We sell handling equipment from a catalogue to small factories and warehouses, where people push the same loaded carts along the same routes all day.
We want a low-profile cart-towing AGV, supplied with its pallet cart, at about 150 sets a year.

1. It tows a cart with 300 kg of load on level indoor floors, at 2.5 km/h or more, and can pull with 250 N at the cart.
2. The cart takes eight folding crates of 530 by 366 by 272 mm in two layers of four. Its loading surface is no higher than 400 mm.
3. Robot and cart together are no longer than 1.5 m and pass through a 1.2 m passage.
4. The robot fetches and leaves the cart with nobody helping, even when it arrives 30 mm off the cart's middle. Coupling and uncoupling take no more than 2 s each.
5. Without a cart, it carries 150 kg centred on its top.
6. Customers lay and change the routes themselves, with nothing set into the floor.
7. It works 8 hours on a charge, with up to 30 trips of 300 m a day, and charges from the 36 V, 15 A chargers that our customers already have.
8. Floors are clean and dry, with joints and dips of up to 5 mm. The loaded train must turn on the spot from rest.
9. From full speed and with full load, it stops before it touches a person standing ahead.
10. An emergency stop is within reach from either side, with and without the cart. After a stop the train stays put, and can be pushed clear by hand.
11. Robot and empty cart together weigh no more than 110 kg.
12. A fitter reaches the battery and the control electronics with hand tools.

## Design

**What the train asks of the floor**

1. **Forces.** I budget 89 kg for robot and empty cart: 55 and 34. With 300 kg of load, a stop at 0.6 m/s² takes 389 × 0.6 = 233 N. So about 250 N must pass between tyres and floor both when pulling and when stopping.

2. **Under the cart, not ahead of it.** Two crates side by side, turned, measure 530 + 366 = 896 mm, so the cart is 966 mm square. A tug ahead of it would have 534 mm left of the 1.5 m. The robot therefore drives underneath, and only its nose shows.

3. **Tow, don't lift.** Lifting the loaded cart means 334 kg, or 820 N more on each robot castor, beyond the 75 kg (736 N) of a 75 mm wheel. The cart keeps its own castors on the floor.

**Keeping two tyres pressed down**

4. **Sprung drive wheels.** Two drive wheels sit midway between four castors. Fixed rigidly, they would lose the floor in a dip. Each hangs on a trailing arm with 10 mm of travel either way. The spring gives 2.1 N/mm, or 2.1 × (309/227)² = 3.9 N/mm at the tyre, so a 5 mm dip costs 20 N of its 240 N.

5. **A low pivot.** Braking takes weight off a trailing wheel in the ratio of pivot height to arm reach. At axle height that is 84/230 = 0.37, and at a friction of 0.6 the pair brakes with 288/1.22 = 236 N, with nothing to spare. I put the pivot 48 mm above the floor and 227 mm ahead: 0.21, and 256 N. Pulling ahead adds weight instead, and gives 330 N.

6. **Drive.** A 250 N pull needs 125 × 0.084 = 10.5 N m a wheel. A 0.64 N m servo through 32:1 gives 0.64 × 32 × 0.9 = 18.4 N m. The tyre slips at about 14 N m, which protects the 40 N m gearhead. Two 70 × 90 bearings, centred 223 and 256 mm from the middle, straddle the tyre's centre at 240 mm. The gearhead's shaft carries torque only.

**Catching a cart that isn't quite there**

7. **Guides.** Four rollers on the deck run between two guides under the cart, with 1.5 mm of play a side. A 12° ramp 175 mm long shifts the cart by 37 mm, so with the play it takes a robot that is 38 mm off the middle.

8. **Two pins.** With one pin, turning the loaded cart would rest on that pin and one rear roller: up to 55 N m over 391 mm is 141 N. A second pin, 400 mm behind the first, backs the roller up once its guide gives by 0.4 mm. One socket is round and the other slotted along the train, so spacing errors don't jam them.

9. **Springs up, crank down.** A pin driven up rigidly would jam against the edge of a missed socket; a sprung one waits and snaps in. A worm gearmotor presses it down by a crank of 20 mm throw, and holds it without a brake. Half a turn at 21 rpm takes 1.4 s.

10. **The front pin also holds the nose down.** A 250 N pull at 0.27 m takes 250 × 0.27/0.66 = 102 N off the front castors, while all four castors share only 55 × 9.81 − 480 = 60 N of the robot's weight. The front spring therefore bears on the socket's roof with 175 N, which is too little to lift the 34 kg cart.

11. **Pin bearings.** A 250 N pull puts 250 × 71/30.5 = 582 N on the upper bush, or 1.9 N/mm². The pins are hardened 100Cr6 and the sockets acetal.

**Finding the way and stopping**

12. **Route.** A downward camera with its own lamp reads stickers on the floor. A wire or magnets would have to be set in.

13. **People.** At 0.83 m/s the train stops in 0.83²/1.2 + 0.83 × 0.15 = 0.70 m, so the range sensors guard 1 m ahead. A bumper with 6 mm of stroke can't stop the train and is the last resort. Its rods run in slots, so that a corner hit doesn't jam it.

14. **Energy.** I estimate 156 W while towing without pause. A 36 V, 42 Ah pack used to 85 % gives 36 × 42 × 0.85/156 = 8.2 h.

**Making 150 a year**

- **Chassis, carriers, arms, coupling frames, cart guides:** mild steel, laser cut and bent. This needs no tools of their own, but asks for constant thickness and open bends. The chassis is welded and powder coated as one.
- **Deck, bumper carrier, cart plates:** laser-cut aluminium, to save mass.
- **Shell:** red ABS, vacuum-formed over one tool, with 3° of draft and 3 mm sheet. An injection mould 900 mm long isn't justified.
- **Hubs, rims, spindles, pins, pin guides:** turned, with bearing seats cut in one chucking. Tyres are polyurethane, moulded onto the rims.
- **Sensor inserts, stop cups, lamp housing:** printed in PA12.
- **Cart frame:** 40 mm aluminium profile, sawn and mitred.
- **Bought:** servos, gearheads, worm motors, castors, battery, drives, safety relay, sensors, switches and connectors.

**Cables**

- Leads run along the chassis walls in saddles, with loose loops at the moving motors.
- Leads to the shell's rear pass the wheels in closed trunking under the roof.
- All leads between shell and chassis pass through one drawer connector that mates as the shell is lowered.

**Assembly and service**

1. Weld and coat the chassis; fit castors, rear fittings, spring cartridges and electronics tray.
2. Build each drive module on the bench and bolt it on from the side with four M8 screws.
3. Fit camera, bumper, lamp, servo drives and battery.
4. Bolt both coupling units across the chassis, lay the harness and set the drive wheels' springs.
5. Wire the shell on the bench, lower it, and fit the deck.
6. Test every stop circuit.
7. Build the cart and couple it.

For service, eight deck screws from above and eight shell screws from below open the robot; battery, boards and the tray's modules are then reached from above.

**Check against the brief**

1. **Towing:** speed is met, at 2.97 km/h. The tyres give 330 N ahead, but a 250 N pull leaves the front castors little load: about 34 N at 63 kg, centred, and none at the budgeted 55. The front spring must be matched to the weighed robot, and the full pull is to be tested. With all the load on the cross rails, the side rails see 736 N × 293 mm/5,500 mm³ = 39 N/mm².
2. **Crates and height:** met; the surface is at 343 mm.
3. **Size:** met; 1.29 m long. The cart is 1.03 m wide over its castor levers, and 1.07 m with castors turned outward, as wide as the guarded field.
4. **Coupling:** 38 mm off the middle, met by geometry; docking to be tested. Coupling takes 1.4 s. Uncoupling isn't shown: at mid-stroke the front crank needs an estimated 5.5 N m, above its motor's continuous 4.9 but below its peak of 7, so it slows. Its time is to be worked out from the motor's curve.
5. **150 kg on top:** met for a centred load with a stiff base, to be tested for one that presses on the middle of the 3 mm plate. The deck's side flanges alone would see 82 N/mm² (1,500 × 338/4 over 1,541 mm³). Each rear castor takes 1,500 × 505/660/2 = 574 N, and some 35 of the robot, of its 736. The load must fit the 307 mm between the rollers, or stand on a spacer.
6. **Routes:** met for the floor, by stickers; the software with which customers change routes isn't in the model yet, and they must try it.
7. **8 hours:** 8.2 h estimated, to be tested; the 30 trips take 3.0 h of towing. Charging: socket and fuse carry the 15 A, but the buyer must say whether the chargers' plug and end voltage suit this lithium-ion pack.
8. **Dips:** met when towing, with 10 mm of travel. The guides pass 10.5 mm above the deck, as with 3.5 mm a cart standing 5 mm low could catch on it. A full load bends the side rails by an estimated 1.9 mm and the cross rails by 1.3, which leaves 10.5 − 5 − 1.9 − 1.3 = 2.3 mm over such a dip. Docking across a dip is to be tested, as a full cart that stands low meets only half of the rollers' height. **Turning on the spot:** to be tested. It needs an estimated 55 N m, and the tyres give 61 to 69 on a clean floor, or 56 with one in a dip. If that fails, the cart needs easier-turning castors. On a slippery floor the train must turn while rolling.
9. **Stopping for people:** 0.70 m within a 1 m field, to be tested.
10. **Emergency stop on either side:** with and without the cart there is a button in each flank of the nose, 152 mm above the floor. ISO 13850 advises at least 600, so the buyer must say whether that is within reach; if not, the nose needs a post with a button at that height. Without the right flank's button, that side would have only the rear button, which lies under a coupled cart. These two are wired in series and share a plug on the panel board. **Staying put:** met; the brakes hold 1.3 × 32 = 42 N m a wheel, more than the tyres' grip. **Pushing clear:** possible while the battery has charge and no stop button is pressed; a key feeds the brakes, so work ends at 15 %. The push it takes is to be measured. Without battery or 24 V the need stays open: the brakes need a hand release. The safety relay is set to let the key free the brakes with the bumper pressed too, while the drives stay cut off; otherwise it would fail whoever is held by the bumper.
11. **Mass:** 89 kg is the budget. Adding up the pieces gives nearer 97 kg, so the robot is about 8 kg heavy. Both are under 110 kg; to be weighed.
12. **Access:** met; hexagon keys undo the 16 screws of deck and shell, and the battery's three.

design.py (build123d, millimetres) builds the pieces and their assembly, and ends with product, the parts list, where each made piece names the folder of its shop programs. Part 1 of 5:

FILE: design.py
"""Low-profile cart-towing AGV with its pallet cart. The nose points to -y; the origin is on the floor between the drive wheels."""

import math

from build123d import *


UP, DOWN, RIGHT, LEFT, BACK, FORE = (0, 0, 1), (0, 0, -1), (1, 0, 0), (-1, 0, 0), (0, 1, 0), (0, -1, 0)
SIDES = (1, -1)
LOW, HIGH = (Align.CENTER, Align.CENTER, Align.MIN), (Align.CENTER, Align.CENTER, Align.MAX)

# Stock gauges and fastener holes
THIN, SHEET, PLATE, STRIP, HEAVY, SLAB = 1.52, 2.28, 3.04, 4.76, 6.35, 12.7
EDGE_BREAK = 0.3  # on the cut edges of sheet metal that hands meet
PITCH = {2: 0.4, 3: 0.5, 4: 0.7, 5: 0.8, 6: 1, 8: 1.25}
CLEAR = {3: 3.4, 4: 4.5, 5: 5.5, 6: 6.6, 8: 9}
CLINCH = {4: (5.4, 7.9, 2), 5: (6.4, 8.7, 2), 6: (8.7, 11, 4)}  # shank, body, height
WELD_NUT = (10.5, 14, 6.5)  # DIN 929 M8: hole, flats, height
CAP_HEAD = {2: (3.8, 1.5), 3: (5.5, 2.5), 4: (7, 3), 5: (8.5, 4), 6: (10, 5), 8: (13, 6)}  # ISO 4762: head, key
BUTTON_HEAD = {3: (5.7, 2), 4: (7.6, 2.5), 5: (9.5, 3), 6: (10.5, 4), 8: (14, 5)}  # ISO 7380: head, key
SUNK_HEAD = 17.9  # ISO 10642 M8
POINT = math.tan(math.radians(31)) / 2  # a 118 degree drill's point, per mm of diameter

# Shell
SHELL_W, SHELL_L, SHELL_FOOT, SHELL_TOP = 600, 900, 90, 200
SHELL_CORNER, SHELL_EDGE, SHELL_DRAFT, SHELL_WALL = 75, 15, 3, 3
SHELL_UNDER = SHELL_TOP - SHELL_WALL
LEAN = math.tan(math.radians(SHELL_DRAFT))
EYE_X, EYE_Z, EYE_HOLE, EYE_RIM = 156, 148, 44, 54
EYE_DEEP, EYE_WINDOW, EYE_SEAT, EYE_WINDOW_T, EYE_SUNK, EYE_SCREWS = 26, 35, 32.5, 2, 5, 20
EYE_CORD, EYE_GROOVE_D, EYE_GROOVE_Z = 1.5, 41.6, (-2.9, -0.9)  # O-ring 41 x 1.5, squeezed by a fifth behind the lead-in
EYE_LEAD, EYE_LEAD_ANGLE = 1.1, 20  # the O-ring's lead-in to ISO 3601-2, under the rim, with its edges rubbed round
EYE_MOUTH = EYE_HOLE + 2 * EYE_LEAD * math.tan(math.radians(EYE_LEAD_ANGLE))
EYE_PEG_AT, EYE_PEG_HOLE = (0, 25), 3  # a peg under the rim stands in a hole of the shell, and keeps the sensor's fan level within a degree
SONAR_X, SONAR_Z, SONAR_ANGLE, SONAR_HOLE, SONAR_RIM = 89, 116, 42, 18, 21
REAR_EYE_X = 190  # two more look astern
# A stop button in each flank of the nose, and one at the rear right. Its head stands 11 proud of the flank and within the bumper's width,
# in an oblong cup that lets two fingers twist it free
STOP_Y, STOP_Z, STOP_HOLE, STOP_SUNK = 320, 152, 22.5, 28
CUP, CUP_WALL, CUP_COLLAR, CUP_HOLE, CUP_HOLES = (89.5, 45.5), 1.75, (104, 64), 50, (-20, 20, 0)
RELEASE_Y, RELEASE_L, BARREL_D, BARREL_L = -215, 32, 11, 20
RESET_AT, RESET_HOLE = (-55, -377), 16
START_BUTTON, START_D = (80, 17), 8  # in the bezel's wide border
PANEL_AT, PANEL_L, PANEL_W, PANEL_H, PANEL_R, PANEL_EDGE = (-168, -364), 196, 136, 10, 14, 3
SCREEN_L, SCREEN_W, SCREEN_T, SCREEN_R, SCREEN_SHIFT = 162, 118, 4, 4, -8
PANEL_HOLES = [(x, y) for x in (-50, 50) for y in (-40, 40)]
PANEL_CABLE, PANEL_CABLE_D, PANEL_POST = (66, 0), 14, 10
GASKET_T, GROOVE_INSET, GROOVE_W, GROOVE_DEEP = 2, 4, 6.6, 1.3  # foam, squeezed by 35 %
LABEL_AT, LABEL_L, LABEL_W, LABEL_T = (0, -418), 92, 24, 0.3
NOSE_NOTCH = (10, 6)
NOTCH_W, NOTCH_TOP = 240, 115  # reaches the rear switch panel
BLOCK_IN, BLOCK_L, BLOCK_H, SHELL_SCREW_X, SHELL_SCREW_Y = 261, 60, 20, 270, 20  # bonded shell blocks
TRUNKING, TRUNKING_X = (20, 540, 12), 192  # closed ducts under the roof take the rear leads past the wheels, 14 inboard of the tyres
# Every lead of the shell ends in a drawer connector, which mates as the shell is lowered and parts as it is lifted. The tub's lips
# in the hatch bring the shell to within 5 of its place, and the plug's pointed pins do the rest
DRAWER_AT, DRAWER, DRAWER_SCREWS, DRAWER_GAP, DRAWER_BLOCK = (120, -318), (56, 22, 20), 68, 1, (80, 22, 10)
DRAWER_NOSE, DRAWER_PINS, DRAWER_PIN, DRAWER_OUTLET = (28, 12, 9), 42, (6, 16), (44, 10, 4)
DRAWER_TOP = SHELL_UNDER - DRAWER_BLOCK[2]
DRAWER_FOOT = DRAWER_TOP - 2 * DRAWER[2] - DRAWER_GAP
DRAWER_LEG, DRAWER_BOLTS, DRAWER_BOLT_Z = 25, 40, DRAWER_FOOT - 16  # the socket's bracket on the tub's wall

# Chassis
TUB_X, TUB_FOOT, TUB_FRONT, TUB_REAR, TUB_LIP = 145, 28, -380, 425, 175
TUB_IN, FLOOR = TUB_X - PLATE, TUB_FOOT + PLATE
NOSE_WALL, NOTCH_WALL, NOSE_FLANGE, PAD_GAP, PAD_T = 165, 185, (-285, -66), 3, 4
BULKHEAD_Y, CAMERA_NOTCH = -362, 250
OUTRIGGER_W, OUTRIGGER_X, OUTRIGGER_ROOT, OUTRIGGER_TIP = 96, 290, 160, 122
CASTOR_X, CASTOR_Y = 220, 330
# Plate castors: wheel, tread, height, plate along and across the trail, its thickness, holes along and across, hole, trail, hub, axle, race, its height, the tread's edge
CASTOR = dict(d=75, w=25, h=100, along=67, across=77, t=2.5, ha=51.5, hc=61.5, hole=8.2, trail=30, hub=32, axle=8, race=50, rh=9, edge=4)
CART_CASTOR = dict(d=100, w=30, h=128, along=66, across=86, t=3, ha=46, hc=66, hole=9, trail=44, hub=36, axle=10, race=54, rh=10, edge=12)
FORK_T = 2.5
OUTRIGGER_TOP = CASTOR["h"] + PLATE
GROMMET_HOLE, GROMMET_X = 20, 66
GROMMETS = [(-GROMMET_X, 135), (0, 137), (GROMMET_X, 135)]
SADDLE, WALL_SADDLES_Y, WALL_SADDLE_Z, SHELL_SADDLES = (38, 10, 20), (-20, 80, 230), 148.5, [(-30, -409), (55, -409), (20, -309)]  # they hold the harness
SERVICE_Z, MAIN_X, MAIN_HOLE, MAIN_SCREWS, CHARGE_X, CHARGE_HOLE, SPEAKER_SCREWS = 76, 85, 37, 56, -85, 20.2, 64
PANEL_FUSES, PANEL_FUSE_D, PANEL_FUSE_L = [(44, 46), (-44, 46)], 12, 40  # branch and charge fuse, changed from outside

# Drive wheels
WHEEL_D, WHEEL_W, TRACK = 168, 48, 480
AXLE_Z = WHEEL_D / 2
SEAT_X, HUB_X, GEAR_X = 196, 205, 245  # spindle flange, hub end and gearhead face, from the middle
SPINDLE_PCD, GEAR_PCD, MOTOR_PCD, RIM_PCD, CAP_PCD = 88, 52, 70, 124, 99
BEARING_ID, BEARING_OD, BEARING_W, BEARING_AT = 70, 90, 10, (218, 251)  # 6814-2RS
SPINDLE_SEAT, HUB_SEAT = BEARING_ID - 0.02, BEARING_OD - 0.03  # g6 and N7: the rings that turn are the tight ones
SEAL_ID, SEAL_OD, SEAL_W = 80, 100, 10  # DIN 3760
GEAR_D, GEAR_BODY, GEAR_L, GEAR_PILOT, SHAFT_D, SHAFT_L, RATIO = 60, 57, 83, 40, 14, 30, 32  # 3000 rpm give 3 km/h
MOTOR_SQUARE, MOTOR_PILOT, MOTOR_L, BRAKE_L, ENCODER_L = 60, 50, 72, 36, 27  # 60 mm servo flange
KEY_W, KEY_L, KEY_AT, KEYWAY_TO = 5, 20, 18.5, 9.3  # DIN 6885
MOTOR_X = GEAR_X - GEAR_L
# Turned outlines are (diameter, z) or (diameter, z, chamfer), with z rising.
SPIGOT_D, SPINDLE_WEB, SPINDLE_L = 68, (GEAR_X - SEAT_X, GEAR_X - SEAT_X + 6), 71
SPINDLE_OUT = [(SPIGOT_D - 0.1, -5, 0.5), (SPIGOT_D - 0.1, 0), (100, 0, 0.5), (100, 8, 0.5), (SEAL_ID, 8), (SEAL_ID, 20, 1), (75, 20),
               (75, BEARING_AT[0] - SEAT_X), (SPINDLE_SEAT, BEARING_AT[0] - SEAT_X), (SPINDLE_SEAT, SPINDLE_L, 1)]
SPINDLE_IN = [(61, -5, 0.5), (61, SPINDLE_WEB[0]), (GEAR_PILOT, SPINDLE_WEB[0], 0.5), (GEAR_PILOT, SPINDLE_WEB[1]), (62, SPINDLE_WEB[1]), (62, SPINDLE_L, 0.5)]
SPINDLE_GROOVE = (67, BEARING_AT[1] + BEARING_W - SEAT_X, 2.65)  # DIN 471 70: diameter, from, width
HUB_D, HUB_L, HUB_FLANGE = 108, 65, (31, 41)
HUB_OUT = [(HUB_D, 0, 0.5), (HUB_D, HUB_FLANGE[0]), (138, HUB_FLANGE[0], 0.5), (138, HUB_FLANGE[1], 0.5), (HUB_D - 0.05, HUB_FLANGE[1]), (HUB_D - 0.05, HUB_L, 1)]
HUB_IN = [(SEAL_OD, 0, 1), (SEAL_OD, SEAL_W + 1), (84, SEAL_W + 1), (84, BEARING_AT[0] - HUB_X), (HUB_SEAT, BEARING_AT[0] - HUB_X), (HUB_SEAT, HUB_L, 1)]
OUTER_SLEEVE, INNER_SLEEVE, SPACER_L = (89.85, 85), (75, 70.15), BEARING_AT[1] - BEARING_AT[0] - BEARING_W
CAP_PILOT, CAP_T, CAP_BOSS, CAP_COVER_D = 2, 6, 17, 32
CLAMP_RING_L = HUB_X + HUB_L - CAP_PILOT - BEARING_AT[1] - BEARING_W
CAP_OUT = [(30, -CAP_BOSS, 0.5), (30, -CAP_PILOT), (HUB_SEAT - 0.05, -CAP_PILOT, 0.5), (HUB_SEAT - 0.05, 0), (107, 0, 0.3), (107, CAP_T, 0.5)]
CAP_IN = [(SHAFT_D, -CAP_BOSS, 0.5), (SHAFT_D, CAP_T, 0.5)]
RIM_D, RIM_X, RIM_BORE, RIM_SINK = 152, TRACK / 2 - WHEEL_W / 2, 10, 6
RIM_WEB = HUB_X + HUB_FLANGE[1] - RIM_X
RIM_OUT = [(RIM_D, 0), (RIM_D, WHEEL_W)]
RIM_IN = [(139, 0, 1), (139, RIM_WEB), (HUB_D, RIM_WEB, 1), (HUB_D, WHEEL_W, 0.5)]
TYRE_EDGE, TYRE_CROWN = 4, 0.5

# Suspension
# The pivot lies low and far ahead, so that braking or reversing takes only 0.21 of its force off the tyre: at 240 N a tyre
# and a friction of 0.6, the pair gives 250 N either way
ARM, ARM_SLOPE, WHEEL_TRAVEL = 230, 9, 10
PIVOT_Y, PIVOT_Z = -ARM * math.cos(math.radians(ARM_SLOPE)), AXLE_Z - ARM * math.sin(math.radians(ARM_SLOPE))
DROOP, BUMP = (math.degrees(math.asin((AXLE_Z - PIVOT_Z + s * WHEEL_TRAVEL) / ARM)) - ARM_SLOPE for s in (-1, 1))
ARM_X, ARM_NOSE, ARM_BOSS, ARM_BEND, ARM_TAIL, ARM_TAIL_TOP, TAB_X = SEAT_X - HEAVY, 20, 54, 8, (62, 102), 120, 152
PIVOT_D, BUSH_OD, BUSH_L, TUBE_D, TUBE_L, PIVOT_PLAY = 12, 14, 12, 22, 81, 0.5
PIVOT_HEAD, PIVOT_HOLE, PIVOT_SHIM = 16, 18, 1  # the shim is picked, from none to 2 thick, to suit the fork as bent
CARRIER_T = STRIP
WEB_X = TUB_X + CARRIER_T
TUBE_X = WEB_X + PIVOT_PLAY + 1
CLEVIS_X = TUBE_X + TUBE_L + 1 + PIVOT_PLAY
BUFFER_D, BUFFER_H, BUFFER_EDGE = 15, 15, 1.5
CARRIER_FRONT, CARRIER_REAR, CARRIER_FOOT, CARRIER_SHELF, CARRIER_LIP, CLEVIS_TOP, CLEVIS_END = -255, 128, 46, 36, 203, 76, -207
CARRIER_STEP, CARRIER_NOSE = -135, (30, 106)  # ahead of the step it runs under the servo drive's screws
CARRIER_TOP = AXLE_Z + ARM_BOSS + WHEEL_TRAVEL + BUFFER_H
CARRIER_BOLTS = [(-205, 92), (-112, 140), (115, 62), (115, 140)]
WINDOW_Y, WINDOW_Z = (-52, 42), (40, 130)  # the motor swings here
SPRING_X, SPRING_Y, SPRING_OD, SPRING_WIRE, SPRING_TOP = 167, 82, 30, 2.5, 146
TAB_Z = round(PIVOT_Z + (CARRIER_SHELF + CARRIER_T + BUFFER_H - PIVOT_Z) * math.cos(math.radians(DROOP))
              - (SPRING_Y + BUFFER_D / 2 - BUFFER_EDGE - PIVOT_Y) * math.sin(math.radians(DROOP)), 1)
SPRING_L = SPRING_TOP - TAB_Z - HEAVY
TUBE_OUT, TUBE_IN = [(TUBE_D, 0, 0.5), (TUBE_D, TUBE_L, 0.5)], [(BUSH_OD, 0, 0.5), (BUSH_OD, TUBE_L, 0.5)]
PIVOT_GROOVE = (11.5, round(CLEVIS_X + CARRIER_T + PIVOT_SHIM - TUB_X + 0.1, 2), 1.1)  # DIN 471 12
PIVOT_SEAT = PIVOT_D + 0.04  # pressed into the carrier's web, so that the pin can't turn in its holes
PIVOT_OUT = [(PIVOT_HEAD, -3, 0.5), (PIVOT_HEAD, 0), (PIVOT_SEAT, 0), (PIVOT_SEAT, CARRIER_T - 1), (PIVOT_D - 0.04, CARRIER_T), (PIVOT_D - 0.04, 99, 1)]
SPRING_PILOT = SPRING_OD - 2 * SPRING_WIRE - 1
SPRING_CAP_OUT, SPRING_CAP_HOLE = [(SPRING_PILOT, -8, 1), (SPRING_PILOT, 0), (SPRING_OD + 1, 0), (SPRING_OD + 1, 6, 0.5)], (6.5, 4)
SPIGOT_H = 10
SPIGOT_OUT, SPIGOT_IN = [(SPRING_PILOT, 0), (SPRING_PILOT, SPIGOT_H, 1)], [(CLEAR[5], 0), (CLEAR[5], SPIGOT_H)]
ADJUSTER_L = 30

# Coupling; each unit is drawn about its pin, with the motor toward +y
PINS_Y, PIN_D, STROKE, DECK_TOP, DECK_POST = (-25, 375), 20, 40, 240, 15
FRAME_TOP = DECK_TOP - PLATE - DECK_POST
TUB_TOP = FRAME_TOP - PLATE
DECK_FLANGE = (PINS_Y[0] - 31, PINS_Y[1] + 31)
HATCH_X, HATCH_Y, HATCH_R = TUB_LIP + 4, (DECK_FLANGE[0] - 5, DECK_FLANGE[1] + 5), 7
DECK_X, DECK_Y, DECK_FOOT = HATCH_X + 6, (HATCH_Y[0] - 5, HATCH_Y[1] + 5), SHELL_TOP + 1
SLOT_LEG, MOTOR_LEG, LEG_ROOT, LEG_TIP, SLOT_LEG_FOOT, MOTOR_LEG_FOOT = -30, 49, 135, 58, 127, 148
FRAME_BOLTS = [(x, y) for x in (-160, 160) for y in (-13, 31)]
PIN_BUSH_OD, PIN_BUSH_L, PIN_GUIDE_D, PIN_GUIDE_Z, PIN_GUIDE_FLANGE, PIN_GUIDE_T, PIN_GUIDE_PCD = 23, 15, 32, (-34, 11.5), 54, 5, 43
PIN_BUSHES_Z = PIN_GUIDE_Z[0], PIN_GUIDE_Z[1] - PIN_BUSH_L
PIN_GUIDE_OUT = [(PIN_GUIDE_D, PIN_GUIDE_Z[0], 1), (PIN_GUIDE_D, 0), (PIN_GUIDE_FLANGE, 0, 0.5), (PIN_GUIDE_FLANGE, PIN_GUIDE_T, 0.5), (PIN_GUIDE_D, PIN_GUIDE_T), (PIN_GUIDE_D, PIN_GUIDE_Z[1], 0.5)]
PIN_GUIDE_IN = [(PIN_BUSH_OD, z, 0.5) for z in PIN_GUIDE_Z]  # reamed in one pass, so that the bushes are in line
NUT_PLATE = 42
SLIDE_X, SLIDE_Y, SLIDE_FOOT, SLIDE_H = 32, (SLOT_LEG + 1, 28.5), 168, 16  # the pin's block, raised
SLIDE_MID = SLIDE_FOOT + SLIDE_H / 2
PIN_L = DECK_TOP + STROKE - SLIDE_FOOT
PIN_SPIGOT, SLIDE_RECESS = 16, (26, 3)  # a shoulder and a circlip hold the pin in its block
PIN_OUT = [(PIN_SPIGOT - 0.02, 0, 0.5), (PIN_SPIGOT - 0.02, SLIDE_H), (PIN_D - 0.02, SLIDE_H, 0.3), (PIN_D - 0.02, PIN_L - 3), (PIN_D - 6, PIN_L)]  # 20 g6
PIN_GROOVE = (15.2, SLIDE_RECESS[1] - 1.15, 1.1)  # DIN 471 16
GUIDE_X, GUIDE_D, GUIDE_SLOT, OVERRUN = 24, 8, 8.3, 1  # the slots run on, so that the crank never jams at the bottom
ROLLER_D, ROLLER_W, STUD_D, STUD_L, STUD_PLAIN = 16, 11, 6, 16, 8  # cam follower KR16
CRANK_W, CRANK_T, CRANK_HUB, CRANK_STEP, CRANK_SET = 20, 10, 8.5, 9, 5  # the hub leaves room for the follower's nut behind the arm
CRANK_Y, CRANK_H = MOTOR_LEG - 1, CRANK_HUB + CRANK_T
THROW = STROKE / 2
CRANK_Z = SLIDE_FOOT + SLIDE_H + ROLLER_D / 2 - THROW
WORM_L, WORM_W, WORM_H, WORM_END, WORM_CAN, WORM_CAN_L, WORM_SHAFT, WORM_OUT, WORM_FLAT = 58, 40, 33, 18, 31.5, 52, 8, 15, 3
WORM_HOLES = [(x, z) for x in (-35, 13) for z in (-15, 15)]
LEVER_HINGE, LEVER_L, LEVER_FREE, LEVER_PRESSED, LEVER_RISE, LEVER_ROLLER = (-8.6, 7.6), 16, 12.5, 0, 3.4, 4.8  # roller microswitch
SWITCH_T, SWITCH_PITCH, LEVER_TRAVEL = 6.4, 9.5, 12.8  # it trips with its roller 14.5 +/- 0.8 from the holes, and is pressed to 13.4
CAM_X, CAM_DWELL, CAM_RISE, CAM_RAMP, CAM_T, GUIDE_L = 33, 6, 4, 30, STRIP, 5  # the guide screws clamp the switches' cam on two sleeves, which run in the slots
LIMIT_DROP, LIMIT_SLOT = (2, STROKE + 4), (5.4, 2.4)  # up trips over the last 8 mm of the stroke, down over the last 2
PRESENCE_AT, PRESENCE_HOLE = (90, 8), 18.4
WIPER_OD, WIPER_ID, WIPER_T = 40, 19.4, 3
PIN_FLOAT, THRUST_OD, THRUST_WIRE, THRUST_GUIDE, THRUST_SEAT = 4, 32, 3.2, 25, 34
LIFT_OD, LIFT_WIRE = 30, 2  # the rear pin's light spring
# Each spring is captive between a post and a plunger. A washer stops the plunger 2 above the pin's highest place, so the coupling unit goes on
# and comes off unloaded; the washer's bolt is long enough to draw the spring down from its free length, and to let it out again
THRUST_FOOT, THRUST_BODY, THRUST_STEM, THRUST_POST_L, THRUST_TAP, THRUST_BORE, THRUST_SCREWS = 3, 31, 14.8, 88, 20, 7, 16
THRUST_BOLT_L, THRUST_WASHER = 80, (18, 6.4, 1.6)  # ISO 7093 M6
PLUNGER_L, PLUNGER_HEAD, PLUNGER_LAND, PLUNGER_BORE = 63, 4, 12, 20
THRUST_Z = FLOOR + THRUST_FOOT
LIFT_L = SLIDE_FOOT - PLUNGER_HEAD - THRUST_Z
THRUST_L = LIFT_L - PIN_FLOAT
THRUST_POST_OUT = [(THRUST_SEAT, 0, 0.5), (THRUST_SEAT, THRUST_FOOT), (THRUST_GUIDE, THRUST_FOOT), (THRUST_GUIDE, THRUST_BODY, 1), (THRUST_STEM, THRUST_BODY), (THRUST_STEM, THRUST_POST_L, 1)]
PLUNGER_OUT = [(THRUST_GUIDE, -PLUNGER_L, 1), (THRUST_GUIDE, -PLUNGER_HEAD), (THRUST_SEAT, -PLUNGER_HEAD), (THRUST_SEAT, 0, 0.5)]
PLUNGER_IN = [(THRUST_STEM + 0.2, -PLUNGER_L, 0.5), (THRUST_STEM + 0.2, PLUNGER_LAND - PLUNGER_L), (PLUNGER_BORE, PLUNGER_LAND - PLUNGER_L), (PLUNGER_BORE, 0, 0.5)]
DOCK_ROLLER_D, DOCK_ROLLER_W, DOCK_ROLLER_Z, DOCK_ROLLER_X, DOCK_ROLLERS_Y = 35, 11, 13, 171, (150, 366)  # they run between the cart's guides, which pass 10.5 above the deck

# Bumper, lamp and camera
BUMPER_TOP, BUMPER_FOOT, BUMPER_X, BUMPER_Y, BUMPER_END, BUMPER_R, EDGE_T = 88, 71, 304, -455, -165, 80, 5
BUMPER_UNDER = BUMPER_TOP - HEAVY
BUMPER_IN_X, BUMPER_IN_Y, LOBE_X, LOBE_Y, BUMPER_TRAVEL = 281, -429, (50, 130), -400, 6
ROD_X, ROD_Z, ROD_D, ROD_L = 105, 100, 10, 50
ROD_BLOCK, ROD_BLOCK_SCREWS = (36, 24, 24), 23
BUMPER_BUSH_D, BUMPER_BUSH_FLANGE, BUMPER_BUSH_SCREWS, BUMPER_SPRING_OD, BUMPER_WIRE = 16, 6, 27, 19, 1.4
BUMPER_BUSH_NOSE, BUMPER_BUSH_TAIL = BULKHEAD_Y - LOBE_Y - BUMPER_TRAVEL, BULKHEAD_Y - LOBE_Y - ROD_L
BUMPER_BUSH_OUT = [(BUMPER_BUSH_D, BUMPER_BUSH_TAIL, 0.5), (BUMPER_BUSH_D, 0), (36, 0), (36, BUMPER_BUSH_FLANGE), (15, BUMPER_BUSH_FLANGE), (15, BUMPER_BUSH_NOSE, 0.5)]
# The rods run in level slots: struck at a corner, the bumper swings 1.6 degrees about the far rod instead of jamming
ROD_SLOT, ROD_RELIEF = (11.3, 10.05), (12, 6)
BUMPER_SPRING_L = BULKHEAD_Y - LOBE_Y - BUMPER_BUSH_FLANGE
SHELF_X, SHELF_W, SHELF_L, SHELF_DROP, SHELF_SWITCH, SHELF_SCREWS = 90, 30, 26, 26, 18.6, (8, -17)  # switch brackets
SHELF_Z, SHELF_SLOT = BUMPER_UNDER - 1, (5.2, 2.2)  # each switch is slid until it trips after 5 mm of travel
LAMP_Y, LAMP_L, LAMP_W, LAMP_FOOT = -440, 86, 24, 52
LAMP_H = BUMPER_UNDER - LAMP_FOOT
LAMP_SLITS, LAMP_SLIT, LAMP_SLIT_Z = 56, (3, 3, 13), 5
LAMP_SCREWS, LAMP_BOARD, LAMP_BOARD_SCREWS, LAMP_BOARD_Z, DIFFUSER = 76, (66, 18), 58, 10, (72, 21, 2)
CAMERA_Z, CAMERA_OUT, CAMERA_BRACKET, CAMERA_SCREWS, LENS_BORE, GLASS_D, GLASS_T = 108, 30, (50, 48, 16), 38, 16, 24, 2
CAMERA_BOLTS, CAMERA_DOWELS, DOWEL_SEAT = 36, 16, 3.97

# Battery and electronics
# Towing 300 kg without a pause draws 156 W: 58 for the electronics, 14 for the brakes' coils and 84 for the drives. 85 % of 36 V x 42 Ah last 8.2 h
BATTERY, BATTERY_Y, BATTERY_PAD = (240, 180, 125), 176, (100, 120, 4)
BATTERY_FOOT = FLOOR + THIN
RETAINER_Z = BATTERY_FOOT + BATTERY[2] + BATTERY_PAD[2] - 1
RETAINER_SCREWS, RETAINER_W, BATTERY_LIP = [(45, -103), (-45, 103), (45, 103)], 130, 113
TRAY_Y, TRAY, MOUNT_H, BOARD_POST, BOARD_T = -205, (260, 290), 15, 10, 1.6
TRAY_Z = FLOOR + MOUNT_H
TRAY_TOP, BOARD_Z = TRAY_Z + PLATE, TRAY_Z + BOARD_POST
TRAY_MOUNTS = [(x, TRAY_Y + y) for x in (-115, 115) for y in (-130, 130)]
BOARDS = {"power": ((58, -128), (100, 80)), "control": ((-58, -128), (100, 80)), "pin": ((-58, -205), (70, 50))}  # place, size
PANEL_BOARD, BOARD_INSET = (110, 90), 5
# Plugs on the boards: x, y, pins. Supplies and motors have JST VH plugs, each voltage with its own number of pins; signals have JST XH.
# The 5 V sensors, start button and speaker have the smaller JST PH, so that no lead fits a header of its board with another supply
VH_PINS = {"motor": 2, 24: 3, 12: 4, 5: 5, 36: 6}
POWER_PLUGS = {"battery": (22, 33, VH_PINS[36]), "control": (-43, 15, VH_PINS[5]), "computer": (-25, -33, VH_PINS[12]), "relay": (0, -33, VH_PINS[24])}
CONTROL_PLUGS = {"battery": (-30, 34, 3), "speaker": (-16, 34, 2), "cart sensor": (-2, 34, 3), "power": (43, 18, VH_PINS[5]), "right drive": (44, -1, 3), "relay": (44, -19, 5),
                 "left drive": (-44, 18, 3), "panel": (-44, -8, 6), "computer": (-30, -34, 3), "pin driver": (0, -34, 10), "lamp": (28, -34, 2)}
PIN_PLUGS = {"control": (0, -19, 10), "power": (29, 0, VH_PINS[24]), "front motor": (-29, 0, VH_PINS["motor"]), "rear motor": (20, 18, VH_PINS["motor"]),
             "rear up": (-20, 19, 2), "rear down": (-10, 19, 2), "front down": (0, 19, 2), "front up": (10, 19, 2)}
PANEL_PLUGS = {"release": (-40, -45, 3), "relay": (-21.5, -45, 9), "fields": (8.5, -45, 12), "control": (34.5, -45, 6),
               "start": (55, -17, 2), "reset": (55, 7, 2), "rear right eye": (55, 23, 8),
               "rear left eye": (-55, -19, 8), "front stop": (-55, 0, 4), "front left eye": (-55, 19, 8), "left corner": (-37, 45, 3), "front right eye": (-19, 45, 8),
               "rear stop": (0, 45, 4), "right corner": (13, 45, 3), "right sonar": (25, 45, 3), "left sonar": (37, 45, 3)}  # side entry
PLUG_H, PLUG_IN = 7, 3  # JST XH: height, and how far the wires enter
# Bought modules: place, size, screws apart along x and y. Those on the tray have ears, and come out from above
COMPUTER = ((-40, -295), (110, 85, 35), (122, 0))
RADIO = ((70, -312), (56, 36, 16), (68, 0))
RELAY = ((58, -228), (80, 110, 40), (92, 0))
EAR_W, EAR_T = 12, 2.5
FUSE = ((112, 335), (26, 70, 24), (0, 56))
CONTACTORS, CONTACTOR = [(35, 330), (-40, 330)], ((44, 44, 48), (30, 0))
BUS = ((-108, 335), (26, 70, 22), (0, 56))
DRIVE_Y, DRIVE_Z, DRIVE, DRIVE_SCREWS = -215, 143, (76, 118, 34), (56, 100)  # servo drives on the tub's walls
# Sockets on the modules: x, y, length, width
COMPUTER_SOCKETS = [(44, -22, 12, 16), (44, 0, 12, 16), (44, 24, 12, 14), (-44, 24, 12, 14), (-44, -22, 12, 16)]  # camera, radio, 12 V, control board, display
RADIO_SOCKETS = [(0, 0, 16, 12)]
RELAY_PLUGS = {"left bumper": (-27, -42), "fields": (-9, -42), "panel": (9, -42), "right bumper": (27, -42), "pin driver": (-27, -14), "left drive": (-9, -14), "right drive": (9, -14),
               "control": (-27, 14), "front pin": (-9, 14), "rear pin": (9, 14), "power": (-27, 42), "second coil": (9, 42), "first coil": (27, 42)}
RELAY_SOCKETS = [(x, y, 16, 12) for x, y in RELAY_PLUGS.values()]
DRIVE_SOCKETS = [(x, y, 12, 20) for x in (-24, 0, 24) for y in (-36, 36)]
CONTACTOR_SOCKETS, CONTACTOR_STUDS, STUDS = [(0, -14, 14, 9)], 24, 44

# Cart
CART_Y, CART_SIDE, CART_UNDER, PROFILE = 278, 966, 300, 40
SLOT_W, SLOT_LIP, SLOT_DEEP, SLOT_WIDE, PORT = 8.2, 4.5, 12.2, 20, 6.8  # 40 series profile, slot 8
CART_TOP, CART_AWAY = CART_UNDER + PROFILE, 900
RAIL_AT, CROSS_Y = (CART_SIDE - PROFILE) / 2, 130
LEG_W, LEG_D, LEG_WALL, LEG_TAP = 80, 60, 3, 20
LEG_PORTS = [((LEG_W - PROFILE) / 2, PROFILE - LEG_D / 2), (LEG_W / 2 - PROFILE, (PROFILE - LEG_D) / 2)]  # one under the middle of each rail
LEG_X, LEG_Y, LEG_FOOT = (CART_SIDE - LEG_W) / 2, (CART_SIDE - LEG_D) / 2, CART_CASTOR["h"] + SLAB
LEG_L = CART_UNDER - LEG_FOOT
CORNER_L, CORNER_SCREW = 160, 135
LEG_SCREW = PROFILE  # the inner screws go through plate and rail into the leg, 15 nearer the corner
BRACKET_W, BRACKET_T, BRACKET_HOLE = 36, 5, 22
CART_DECK_LAP, CART_DECK_SCREWS = 10, 260
FUNNEL_TAB_Z, FUNNEL_H, FUNNEL_TAB, FUNNEL_RUN, FUNNEL_T = 236, 16, 36, 120, HEAVY
FUNNEL_Z = DECK_TOP + DOCK_ROLLER_Z + DOCK_ROLLER_W / 2  # the mouth rises to this height, so the deck's corners pass beneath
# Inside the steep mouth a 12 degree ramp takes a robot that is up to 38 mm off the middle, and pushes the cart four times
# as hard sideways as along; the straight then brings the pins under the sockets' flares
FUNNEL_ANGLE, FUNNEL_STRAIGHT, FUNNEL_PLAY = 12, 150, 1.5
FUNNEL_X = DOCK_ROLLER_X + DOCK_ROLLER_D / 2 + FUNNEL_PLAY
BEAM_Y, BEAM_FOOT, BEAM_X, BEAM_LIP, BEAM_BOLTS = (PINS_Y[0] - 45, 475), 256, 48, 80, 66
SOCKET_D, SOCKET_FLARE, SOCKET_SLOT, LINER_D, LINER_DROP, LINER_T, LINER_FLANGE, LINER_SCREWS = 24, 50, 16, 56, 8, 25, 82, 69
LINER_OUT = [(LINER_D - 0.2, -LINER_DROP, 1), (LINER_D - 0.2, 0), (LINER_FLANGE, 0), (LINER_FLANGE, LINER_T, 1)]
FLARE_H, SLOT_FLARE = 6, 5  # above them, 19 mm of the pin stand in the bore
SOCKET_ROOF = DECK_TOP + STROKE - PIN_FLOAT - BEAM_FOOT - PLATE
LINER_IN = [(SOCKET_FLARE, -LINER_DROP), (SOCKET_D, FLARE_H - LINER_DROP), (SOCKET_D, SOCKET_ROOF), (0, SOCKET_ROOF), (0, LINER_T)]

# The load
CRATE_L, CRATE_W, CRATE_H, CRATE_FOOT, CRATE_INSET, CRATE_BASE, CRATE_RIM, CRATE_LID = 530, 366, 272, 6, 18, 20, 60, 29
CRATE_HINGES, CRATE_KNUCKLES = 240, 30
LID_LATCH, LID_SLOT, LID_NOTCH, LID_GRIP = (100, 80), (35, 16, 8), (16, 100, 8), (90, 14)
CRATES_AT = (-22, 291)
CLIPBOARD_AT, CLIPBOARD_TURN, CLIPBOARD, PAPER = (160, -253), 1.5, (232, 356, 3), (210, 297, 0.5)
CLIP_Y, CLIP_RIVETS = PAPER[1] - CLIPBOARD[1] / 2 + 18, (80, 8)


# ---------------------------------------------------------------- helpers

def at(x, y, z, way=UP, along=None):
    """A place whose z points along way."""
    return Location(Plane((x, y, z), x_dir=along or (BACK if abs(way[0]) > 0.5 else RIGHT), z_dir=way))


def circle(pcd, count, start=0):
    return [(pcd / 2 * math.cos(math.radians(start + k * 360 / count)), pcd / 2 * math.sin(math.radians(start + k * 360 / count))) for k in range(count)]


def pair(dx, dy=0, about=(0, 0)):
    return [(about[0] + s * dx / 2, about[1] + s * dy / 2) for s in (-1, 1)]


def grid(dx, dy, about=(0, 0)):
    return [(about[0] + x * dx / 2, about[1] + y * dy / 2) for x in (-1, 1) for y in (-1, 1)]


def level(points, z):
    return [(x, y, z) for x, y in points]


def on_shell(x, y, z, heading):
    """The place on the shell's sloping wall over the point x, y of its foot; heading 0 is the front, 90 the +x flank."""
    return Pos(x, y, SHELL_FOOT) * Rot(0, 0, heading) * Pos(0, (z - SHELL_FOOT) * LEAN, z - SHELL_FOOT) * Rot(90 - SHELL_DRAFT, 0, 0)


def roller_at(slope):
    """The middle of a microswitch's roller, with its lever at that slope."""
    c, s = math.cos(math.radians(slope)), math.sin(math.radians(slope))
    return LEVER_HINGE[0] + LEVER_L * c - LEVER_RISE * s, LEVER_HINGE[1] + LEVER_L * s + LEVER_RISE * c


def bent(plane, line, t, r=None):
    """The section of a bent sheet: line runs along its middle, r is the inside radius."""
    points, r = [Vector(p) for p in line], r or t
    ways = [(b - a).normalized() for a, b in zip(points, points[1:])]
    normals = [Vector(-w.Y, w.X) for w in ways]
    mitres = [normals[0], *((a + b) / (1 + a.dot(b)) for a, b in zip(normals, normals[1:])), normals[-1]]
    left, right = ([p + m * s * t / 2 for p, m in zip(points, mitres)] for s in SIDES)
    with BuildSketch(plane) as section:
        Polygon(*right, *left[::-1], align=None)
        for k in range(1, len(points) - 1):
            turns_left = ways[k - 1].cross(ways[k]).Z > 0
            for corner, inside in ((left[k], turns_left), (right[k], not turns_left)):
                fillet(section.vertices().sort_by_distance(corner)[0], r if inside else r + t)
    return section.sketch


def outline(plane, corners):
    """A closed outline through (u, v) or (u, v, corner radius)."""
    with BuildSketch(plane) as sketch:
        with BuildLine():
            Polyline(*[c[:2] for c in corners], close=True)
        make_face()
        for corner in corners:
            if len(corner) > 2:
                fillet(sketch.vertices().sort_by_distance(Vector(corner[:2]))[0], corner[2])
    return sketch.sketch


def chamfered(line):
    """A turned outline as plain (diameter, z) points; its end points are inner or outer edges of the end faces."""
    points = []
    for k, (d, z, *size) in enumerate(line):
        if not size:
            points.append((d, z))
            continue
        for other in (line[k - 1], line[(k + 1) % len(line)]):
            points.append((d + math.copysign(2 * size[0], other[0] - d), z) if other[1] == z else (d, z + math.copysign(size[0], other[1] - z)))
    return points


def half_section(outside, inside=None):
    inside = inside or [(0, outside[0][1]), (0, outside[-1][1])]
    return outline(Plane.XZ, [(d / 2, z) for d, z in chamfered([*outside, *inside[::-1]])])


def drill(places, way, d, depth, point=False):
    """Holes from the places along way, in the part being built."""
    with Locations(*[at(*p, way) for p in places]):
        Cylinder(d / 2, depth, align=LOW, mode=Mode.SUBTRACT)
    if point:
        with Locations(*[at(*p, way) * Pos(0, 0, depth) for p in places]):
            Cone(d / 2, 0, POINT * d, align=LOW, mode=Mode.SUBTRACT)


def tap(places, way, d, depth):
    """Blind tapped holes: the tap drill runs three pitches deeper."""
    drill(places, way, round(d - PITCH[d], 1), depth + 3 * PITCH[d], point=True)
    drill(places, way, d, depth)


# Places that several pieces share
EYES = [*(on_shell(s * EYE_X, -SHELL_L / 2, EYE_Z, 0) for s in SIDES), *(on_shell(s * REAR_EYE_X, SHELL_L / 2, EYE_Z, 180) for s in SIDES)]
SONARS = [*(on_shell(s * SONAR_X, -SHELL_L / 2, SONAR_Z, 0) for s in SIDES),
          *(on_shell(s * (SHELL_W / 2 - SHELL_CORNER * (1 - math.sin(math.radians(SONAR_ANGLE)))),
                     SHELL_CORNER * (1 - math.cos(math.radians(SONAR_ANGLE))) - SHELL_L / 2, SONAR_Z, s * SONAR_ANGLE) for s in SIDES)]
STOP_CUPS = [on_shell(x * SHELL_W / 2, y * STOP_Y, STOP_Z, x * 90) for x, y in ((-1, -1), (1, 1), (1, -1))]  # front left, rear right, front right
EYE_PEGS = [eye * Pos(*EYE_PEG_AT) for eye in EYES]
CUP_DRILLS = [cup * Pos(x, 0) for cup in STOP_CUPS for x in CUP_HOLES]
STOP_PLACES = [cup * Pos(0, 0, -STOP_SUNK) for cup in STOP_CUPS]
RELEASE = on_shell(-SHELL_W / 2, RELEASE_Y, STOP_Z, -90)
START_AT = (PANEL_AT[0] + START_BUTTON[0], PANEL_AT[1] + START_BUTTON[1])
PANEL_SCREWS = [(PANEL_AT[0] + x, PANEL_AT[1] + y) for x, y in PANEL_HOLES]
PANEL_CABLE_AT = (PANEL_AT[0] + PANEL_CABLE[0], PANEL_AT[1] + PANEL_CABLE[1])
DECK_BOLTS = [(s * x, pin + s * y) for s, pin in zip(SIDES, PINS_Y) for x, y in FRAME_BOLTS]
DOCK_ROLLERS = [(s * DOCK_ROLLER_X, y) for y in DOCK_ROLLERS_Y for s in SIDES]
CASTOR_BOLTS = grid(CASTOR["hc"], CASTOR["ha"], (CASTOR_X, 0))
FLOOR_SCREWS = [*pair(*FUSE[2], FUSE[0]), *pair(*BUS[2], BUS[0]), *(p for c in CONTACTORS for p in pair(*CONTACTOR[1], c))]
MODULE_SCREWS = [p for m in (COMPUTER, RADIO, RELAY) for p in pair(*m[2], m[0])]
BOARD_SCREWS = [p for place, (l, w) in BOARDS.values() for p in grid(l - 2 * BOARD_INSET, w - 2 * BOARD_INSET, place)]
WALL_SCREWS = grid(*DRIVE_SCREWS[::-1], (DRIVE_Y, DRIVE_Z))
DRAWER_WALL_SCREWS = [(TUB_X, y, z) for y, z in pair(DRAWER_BOLTS, 0, (DRAWER_AT[1], DRAWER_BOLT_Z))]
THRUST_FLOOR_SCREWS = [p for y in PINS_Y for p in pair(THRUST_SCREWS, 0, (0, y))]
SHELF_BOLTS = [(s * SHELF_X + x * SHELF_SCREWS[0], SHELF_Z + SHELF_SCREWS[1]) for s in SIDES for x in SIDES]
BUMPER_BUSH_BOLTS = [p for s in SIDES for p in pair(0, BUMPER_BUSH_SCREWS, (s * ROD_X, ROD_Z))]
ROD_BLOCK_Y = LOBE_Y - ROD_BLOCK[1] / 2
ROD_BLOCK_BOLTS = [p for s in SIDES for p in pair(ROD_BLOCK_SCREWS, 0, (s * ROD_X, ROD_BLOCK_Y))]
LIMITS = [at(s * (CAM_X + roller_at(LEVER_PRESSED)[1] + LEVER_ROLLER / 2), SLOT_LEG - PLATE, SLIDE_MID - drop - s * roller_at(LEVER_PRESSED)[0], FORE, (0, 0, s))
          for s, drop in zip(SIDES, LIMIT_DROP)]
LIMIT_HOLES = [tuple((place * Pos(x, y)).position) for place in LIMITS for x, y in pair(SWITCH_PITCH)]
BUSH_HOLES = circle(PIN_GUIDE_PCD, 4, 45)
BUFFER_HOLES = [(ARM_X + HEAVY / 2, 0, CARRIER_TOP), (SPRING_X, SPRING_Y, CARRIER_SHELF)]
LINER_HOLES = [p for y in PINS_Y for p in pair(0, LINER_SCREWS, (0, y))]
FOOT_BOLTS = grid(CART_CASTOR["hc"], CART_CASTOR["ha"])
FOOT_PORTS = [*LEG_PORTS, (-LEG_PORTS[0][0], LEG_PORTS[0][1])]  # the third lets one plate serve every corner


# ---------------------------------------------------------------- shell and what it carries

def shell_body(wall=0):
    """The shell's outside, or the room that lies wall inside it."""
    inset = wall / math.cos(math.radians(SHELL_DRAFT))
    with BuildPart() as body:
        with BuildSketch(Plane.XY.offset(SHELL_FOOT)):
            RectangleRounded(SHELL_W - 2 * inset, SHELL_L - 2 * inset, SHELL_CORNER - inset)
        extrude(amount=SHELL_TOP - SHELL_FOOT - wall, taper=SHELL_DRAFT)
        fillet(body.edges().group_by(Axis.Z)[-1], SHELL_EDGE - wall)
    return body.part


def make_shell():
    outside, room = shell_body(), shell_body(SHELL_WALL)
    with BuildPart() as shell:
        add(outside)
        add(room, mode=Mode.SUBTRACT)
        with BuildSketch(Plane.XY.offset(SHELL_TOP)):  # hatch under the deck
            with Locations((0, sum(HATCH_Y) / 2)):
                RectangleRounded(2 * HATCH_X, HATCH_Y[1] - HATCH_Y[0], HATCH_R)
        extrude(amount=-SHELL_WALL, mode=Mode.SUBTRACT)
        with Locations((0, SHELL_L / 2, SHELL_FOOT)):
            Box(NOTCH_W, 4 * SHELL_WALL, NOTCH_TOP - SHELL_FOOT, align=LOW, mode=Mode.SUBTRACT)
        with Locations((0, -SHELL_L / 2, SHELL_FOOT)):
            Box(NOSE_NOTCH[0], 4 * SHELL_WALL, NOSE_NOTCH[1], align=LOW, mode=Mode.SUBTRACT)
        for places, d in ((EYES, EYE_HOLE), (EYE_PEGS, EYE_PEG_HOLE), (CUP_DRILLS, CUP_HOLE), (SONARS, SONAR_HOLE), ([RELEASE], RESET_HOLE)):
            with Locations(*places):
                Cylinder(d / 2, 4 * SHELL_WALL, mode=Mode.SUBTRACT)
        with Locations(*EYES):
            Cone(EYE_HOLE / 2, EYE_MOUTH / 2, EYE_LEAD, align=HIGH, mode=Mode.SUBTRACT)
        for places, d in ((PANEL_SCREWS, CLEAR[3]), ([PANEL_CABLE_AT], PANEL_CABLE_D), ([RESET_AT], RESET_HOLE), ([START_AT], CLEAR[START_D])):
            drill(level(places, SHELL_TOP), DOWN, d, SHELL_WALL)
    return shell.part


BLOCK_W = SHELL_W / 2 - SHELL_WALL / math.cos(math.radians(SHELL_DRAFT)) - (OUTRIGGER_TOP - SHELL_FOOT) * LEAN - BLOCK_IN
BLOCK_INSERTS = pair(0, 2 * SHELL_SCREW_Y, (SHELL_SCREW_X - BLOCK_IN, 0))


def make_shell_block():
    with BuildPart() as block:
        extrude(outline(Plane.XZ, [(0, 0), (BLOCK_W, 0), (BLOCK_W - BLOCK_H * LEAN, BLOCK_H), (0, BLOCK_H)]), BLOCK_L / 2, both=True)
        drill(level(BLOCK_INSERTS, 0), UP, 6, BLOCK_H)  # heat-set inserts M5
    return block.part


def make_eye_insert():
    body, (low, high) = EYE_HOLE - 0.5, EYE_GROOVE_Z
    with BuildPart() as insert:
        revolve(half_section([(body, -EYE_DEEP, 1), (body, low), (EYE_GROOVE_D, low), (EYE_GROOVE_D, high), (body, high), (body, 0), (EYE_RIM, 0), (EYE_RIM, 1.5, 0.5)],
                             [(10, -EYE_DEEP), (10, 2.5 - EYE_DEEP), (body - 3, 2.5 - EYE_DEEP), (body - 3, -EYE_SUNK - 4), (EYE_SEAT, -EYE_SUNK - 4),
                              (EYE_SEAT, -EYE_SUNK - EYE_WINDOW_T), (EYE_WINDOW + 0.4, -EYE_SUNK - EYE_WINDOW_T), (EYE_WINDOW + 0.4, -0.5), (body, 1.5)]), Axis.Z)
        with Locations(EYE_PEG_AT):
            add(turned([(EYE_PEG_HOLE - 0.2, -SHELL_WALL - 1, 0.5), (EYE_PEG_HOLE - 0.2, 0)]))
        for turn in (0, 180):  # two clips spring out behind the shell, with 0.4 to spare
            side = Plane.XZ.rotated((0, 0, turn))
            r, catch = body / 2, -SHELL_WALL - 0.4
            extrude(outline(side, [(r - 2.8, low), (r + 1, low), (r + 1, 6 - EYE_DEEP), (r - 2.8, 6 - EYE_DEEP)]), 5.5, both=True, mode=Mode.SUBTRACT)
            extrude(outline(side, [(r - 1.6, 5 - EYE_DEEP), (r - 0.2, 5 - EYE_DEEP), (r - 0.2, catch - 4), (r + 0.9, catch - 0.6), (r + 0.9, catch), (r - 1.6, catch)]), 4, both=True)
        drill(level(pair(EYE_SCREWS), -EYE_DEEP), UP, CLEAR[3], 3)
    return insert.part

def make_stop_cup():
    with BuildPart() as cup:
        with BuildSketch():
            SlotOverall(*CUP_COLLAR)
        extrude(amount=2)
        chamfer(cup.edges().group_by(Axis.Z)[-1], 0.5)
        with BuildSketch():
            SlotOverall(*CUP)
        extrude(amount=-STOP_SUNK - SHELL_WALL)
        chamfer(cup.edges().group_by(Axis.Z)[0], 1)
        with BuildSketch(Plane.XY.offset(-STOP_SUNK)):
            SlotOverall(*(side - 2 * CUP_WALL for side in CUP))
        extrude(amount=STOP_SUNK + 2, mode=Mode.SUBTRACT)
        drill([(0, 0, -STOP_SUNK)], DOWN, STOP_HOLE, SHELL_WALL)
    return cup.part


def make_drawer_block():
    with BuildPart() as block:
        Box(*DRAWER_BLOCK, align=LOW)
        drill(level(pair(DRAWER_SCREWS), 0), UP, 5, DRAWER_BLOCK[2])  # heat-set inserts M4
    return block.part


def make_eye_window():
    with BuildPart() as window:
        Cylinder(EYE_WINDOW / 2, EYE_WINDOW_T, align=LOW)
    return window.part


def panel_band(inset, width):
    with BuildSketch() as band:
        for inward, mode in ((inset, Mode.ADD), (inset + width, Mode.SUBTRACT)):
            RectangleRounded(PANEL_L - 2 * inward, PANEL_W - 2 * inward, PANEL_R - inward, mode=mode)
    return band.sketch


def make_panel_bezel():
    with BuildPart() as bezel:
        with BuildSketch():
            RectangleRounded(PANEL_L, PANEL_W, PANEL_R)
        extrude(amount=PANEL_H)
        fillet(bezel.edges().group_by(Axis.Z)[-1], PANEL_EDGE)
        with BuildSketch(Plane.XY.offset(PANEL_H)):
            with Locations((SCREEN_SHIFT, 0)):
                RectangleRounded(SCREEN_L + 1, SCREEN_W + 1, SCREEN_R + 0.5)
        extrude(amount=-SCREEN_T, mode=Mode.SUBTRACT)
        extrude(panel_band(GROOVE_INSET, GROOVE_W), GROOVE_DEEP, dir=UP, mode=Mode.SUBTRACT)
        drill(level(PANEL_HOLES, 0), UP, 4, PANEL_H)  # heat-set inserts M3
        drill(level([PANEL_CABLE], 0), UP, PANEL_CABLE_D, PANEL_H)
        drill(level([START_BUTTON], 0), UP, START_D + 0.2, PANEL_H)
    return bezel.part


def make_panel_gasket():
    with BuildPart() as gasket:
        extrude(panel_band(GROOVE_INSET + 0.5, GROOVE_W - 1), GASKET_T, dir=UP)
    return gasket.part


def flat_piece(length, width, t, r):
    with BuildPart() as piece:
        with BuildSketch():
            RectangleRounded(length, width, r)
        extrude(amount=t)
    return piece.part


def make_deck_label():
    return flat_piece(LABEL_L, LABEL_W, LABEL_T, 2)


def make_shell_pad():
    return flat_piece(20, NOSE_FLANGE[1] - NOSE_FLANGE[0] - 10, PAD_T, 3)


def make_deck():
    t, r = PLATE, 2 * PLATE
    top = DECK_TOP - t / 2
    with BuildPart() as deck:
        across = [(t / 2 - DECK_X, DECK_FOOT), (t / 2 - DECK_X, top), (DECK_X - t / 2, top), (DECK_X - t / 2, DECK_FOOT)]
        extrude(bent(Plane.XZ.offset(-DECK_Y[0] - r - 1), across, t), DECK_Y[1] - DECK_Y[0] - 2 * r - 2, dir=BACK)
        along = [(DECK_Y[0] + t / 2, DECK_FOOT), (DECK_Y[0] + t / 2, top), (DECK_Y[1] - t / 2, top), (DECK_Y[1] - t / 2, DECK_FOOT)]
        extrude(bent(Plane.YZ, along, t), DECK_X - r - 1, both=True)
        drill(level(DECK_BOLTS, DECK_TOP), DOWN, CLEAR[6] + 0.4, t)
        drill([(0, y, DECK_TOP) for y in PINS_Y], DOWN, PIN_D + 4, t)
        drill(level(DOCK_ROLLERS, DECK_TOP), DOWN, CLEAR[6], t)
        drill([(PRESENCE_AT[0], PINS_Y[0] + PRESENCE_AT[1], DECK_TOP)], DOWN, PIN_D, t)
    return deck.part


def make_wiper_ring():
    with BuildPart() as ring:
        Cylinder(WIPER_OD / 2, WIPER_T, align=LOW)
        Cylinder(WIPER_ID / 2, WIPER_T, align=LOW, mode=Mode.SUBTRACT)
    return ring.part


# ---------------------------------------------------------------- chassis

def make_tub():
    t = PLATE
    x, z = TUB_X - t / 2, TUB_FOOT + t / 2
    with BuildPart() as tub:
        for (front, rear), top, lip in (((TUB_FRONT, TUB_REAR), NOSE_WALL, False), ((NOSE_FLANGE[0], DECK_FLANGE[1]), NOTCH_WALL, False),
                                        (NOSE_FLANGE, SHELL_UNDER - PAD_GAP, True), (DECK_FLANGE, TUB_TOP, True)):
            wall = [(x, top - t / 2), (TUB_LIP, top - t / 2)] if lip else [(x, top)]
            line = [*((-u, v) for u, v in wall[::-1]), (-x, z), (x, z), *wall]
            extrude(bent(Plane.XZ.offset(-front), line, t), rear - front, dir=BACK)
        with BuildSketch(Plane.XY.offset(TUB_FOOT)):  # the camera looks past the floor
            with Locations((0, TUB_FRONT)):
                RectangleRounded(CAMERA_NOTCH, 2 * (BULKHEAD_Y - TUB_FRONT - 5), 5)
        extrude(amount=t, mode=Mode.SUBTRACT)
        with BuildSketch(Plane.YZ):
            with Locations((sum(WINDOW_Y) / 2, sum(WINDOW_Z) / 2)):
                RectangleRounded(WINDOW_Y[1] - WINDOW_Y[0], WINDOW_Z[1] - WINDOW_Z[0], 6)
            for places, d in (([(PIVOT_Y, PIVOT_Z)], PIVOT_HOLE), (CARRIER_BOLTS, WELD_NUT[0]), (WALL_SCREWS, CLEAR[4])):
                with Locations(*places):
                    Circle(d / 2)
        extrude(amount=TUB_X, both=True, mode=Mode.SUBTRACT)
        drill(level(TRAY_MOUNTS + FLOOR_SCREWS + THRUST_FLOOR_SCREWS, TUB_FOOT), UP, CLEAR[4], t)
        drill(DRAWER_WALL_SCREWS, LEFT, CLEAR[4], t)
        drill(level(DECK_BOLTS, TUB_TOP), DOWN, CLINCH[6][0], t)
    return tub.part


def bulkhead_blank(y):
    return outline(Plane.XZ.offset(-y), [(-TUB_IN, FLOOR, PLATE + 1), (TUB_IN, FLOOR, PLATE + 1), (TUB_IN, NOSE_WALL), (-TUB_IN, NOSE_WALL)])


CAMERA_BOLT_Z = CAMERA_Z + CAMERA_BRACKET[2] / 2


def make_front_bulkhead():
    with BuildPart() as plate:
        extrude(bulkhead_blank(BULKHEAD_Y), SHEET, dir=BACK)
        for places, d in ((GROMMETS, GROMMET_HOLE), (pair(2 * ROD_X, 0, (0, ROD_Z)), BUMPER_BUSH_D + 0.6), (SHELF_BOLTS, CLINCH[4][0]),
                          (BUMPER_BUSH_BOLTS + pair(CAMERA_BOLTS, 0, (0, CAMERA_BOLT_Z)), CLEAR[4]), (pair(CAMERA_DOWELS, 0, (0, CAMERA_BOLT_Z)), 4.2)):
            drill([(x, BULKHEAD_Y, z) for x, z in places], BACK, d, SHEET)
    return plate.part


def make_rear_bulkhead():
    with BuildPart() as plate:
        extrude(bulkhead_blank(TUB_REAR - SHEET), SHEET, dir=BACK)
        grille = [(x, SERVICE_Z + z) for x, z in [(0, 0), *circle(18, 6), *circle(36, 12)]]
        for places, d in (([(MAIN_X, SERVICE_Z)], MAIN_HOLE), ([(CHARGE_X, SERVICE_Z)], CHARGE_HOLE), (grille, 5), (PANEL_FUSES, PANEL_FUSE_D + 0.3),
                          (pair(MAIN_SCREWS, 0, (MAIN_X, SERVICE_Z)) + pair(SPEAKER_SCREWS, 0, (0, SERVICE_Z)), CLEAR[4])):
            drill([(x, TUB_REAR, z) for x, z in places], FORE, d, SHEET)
    return plate.part
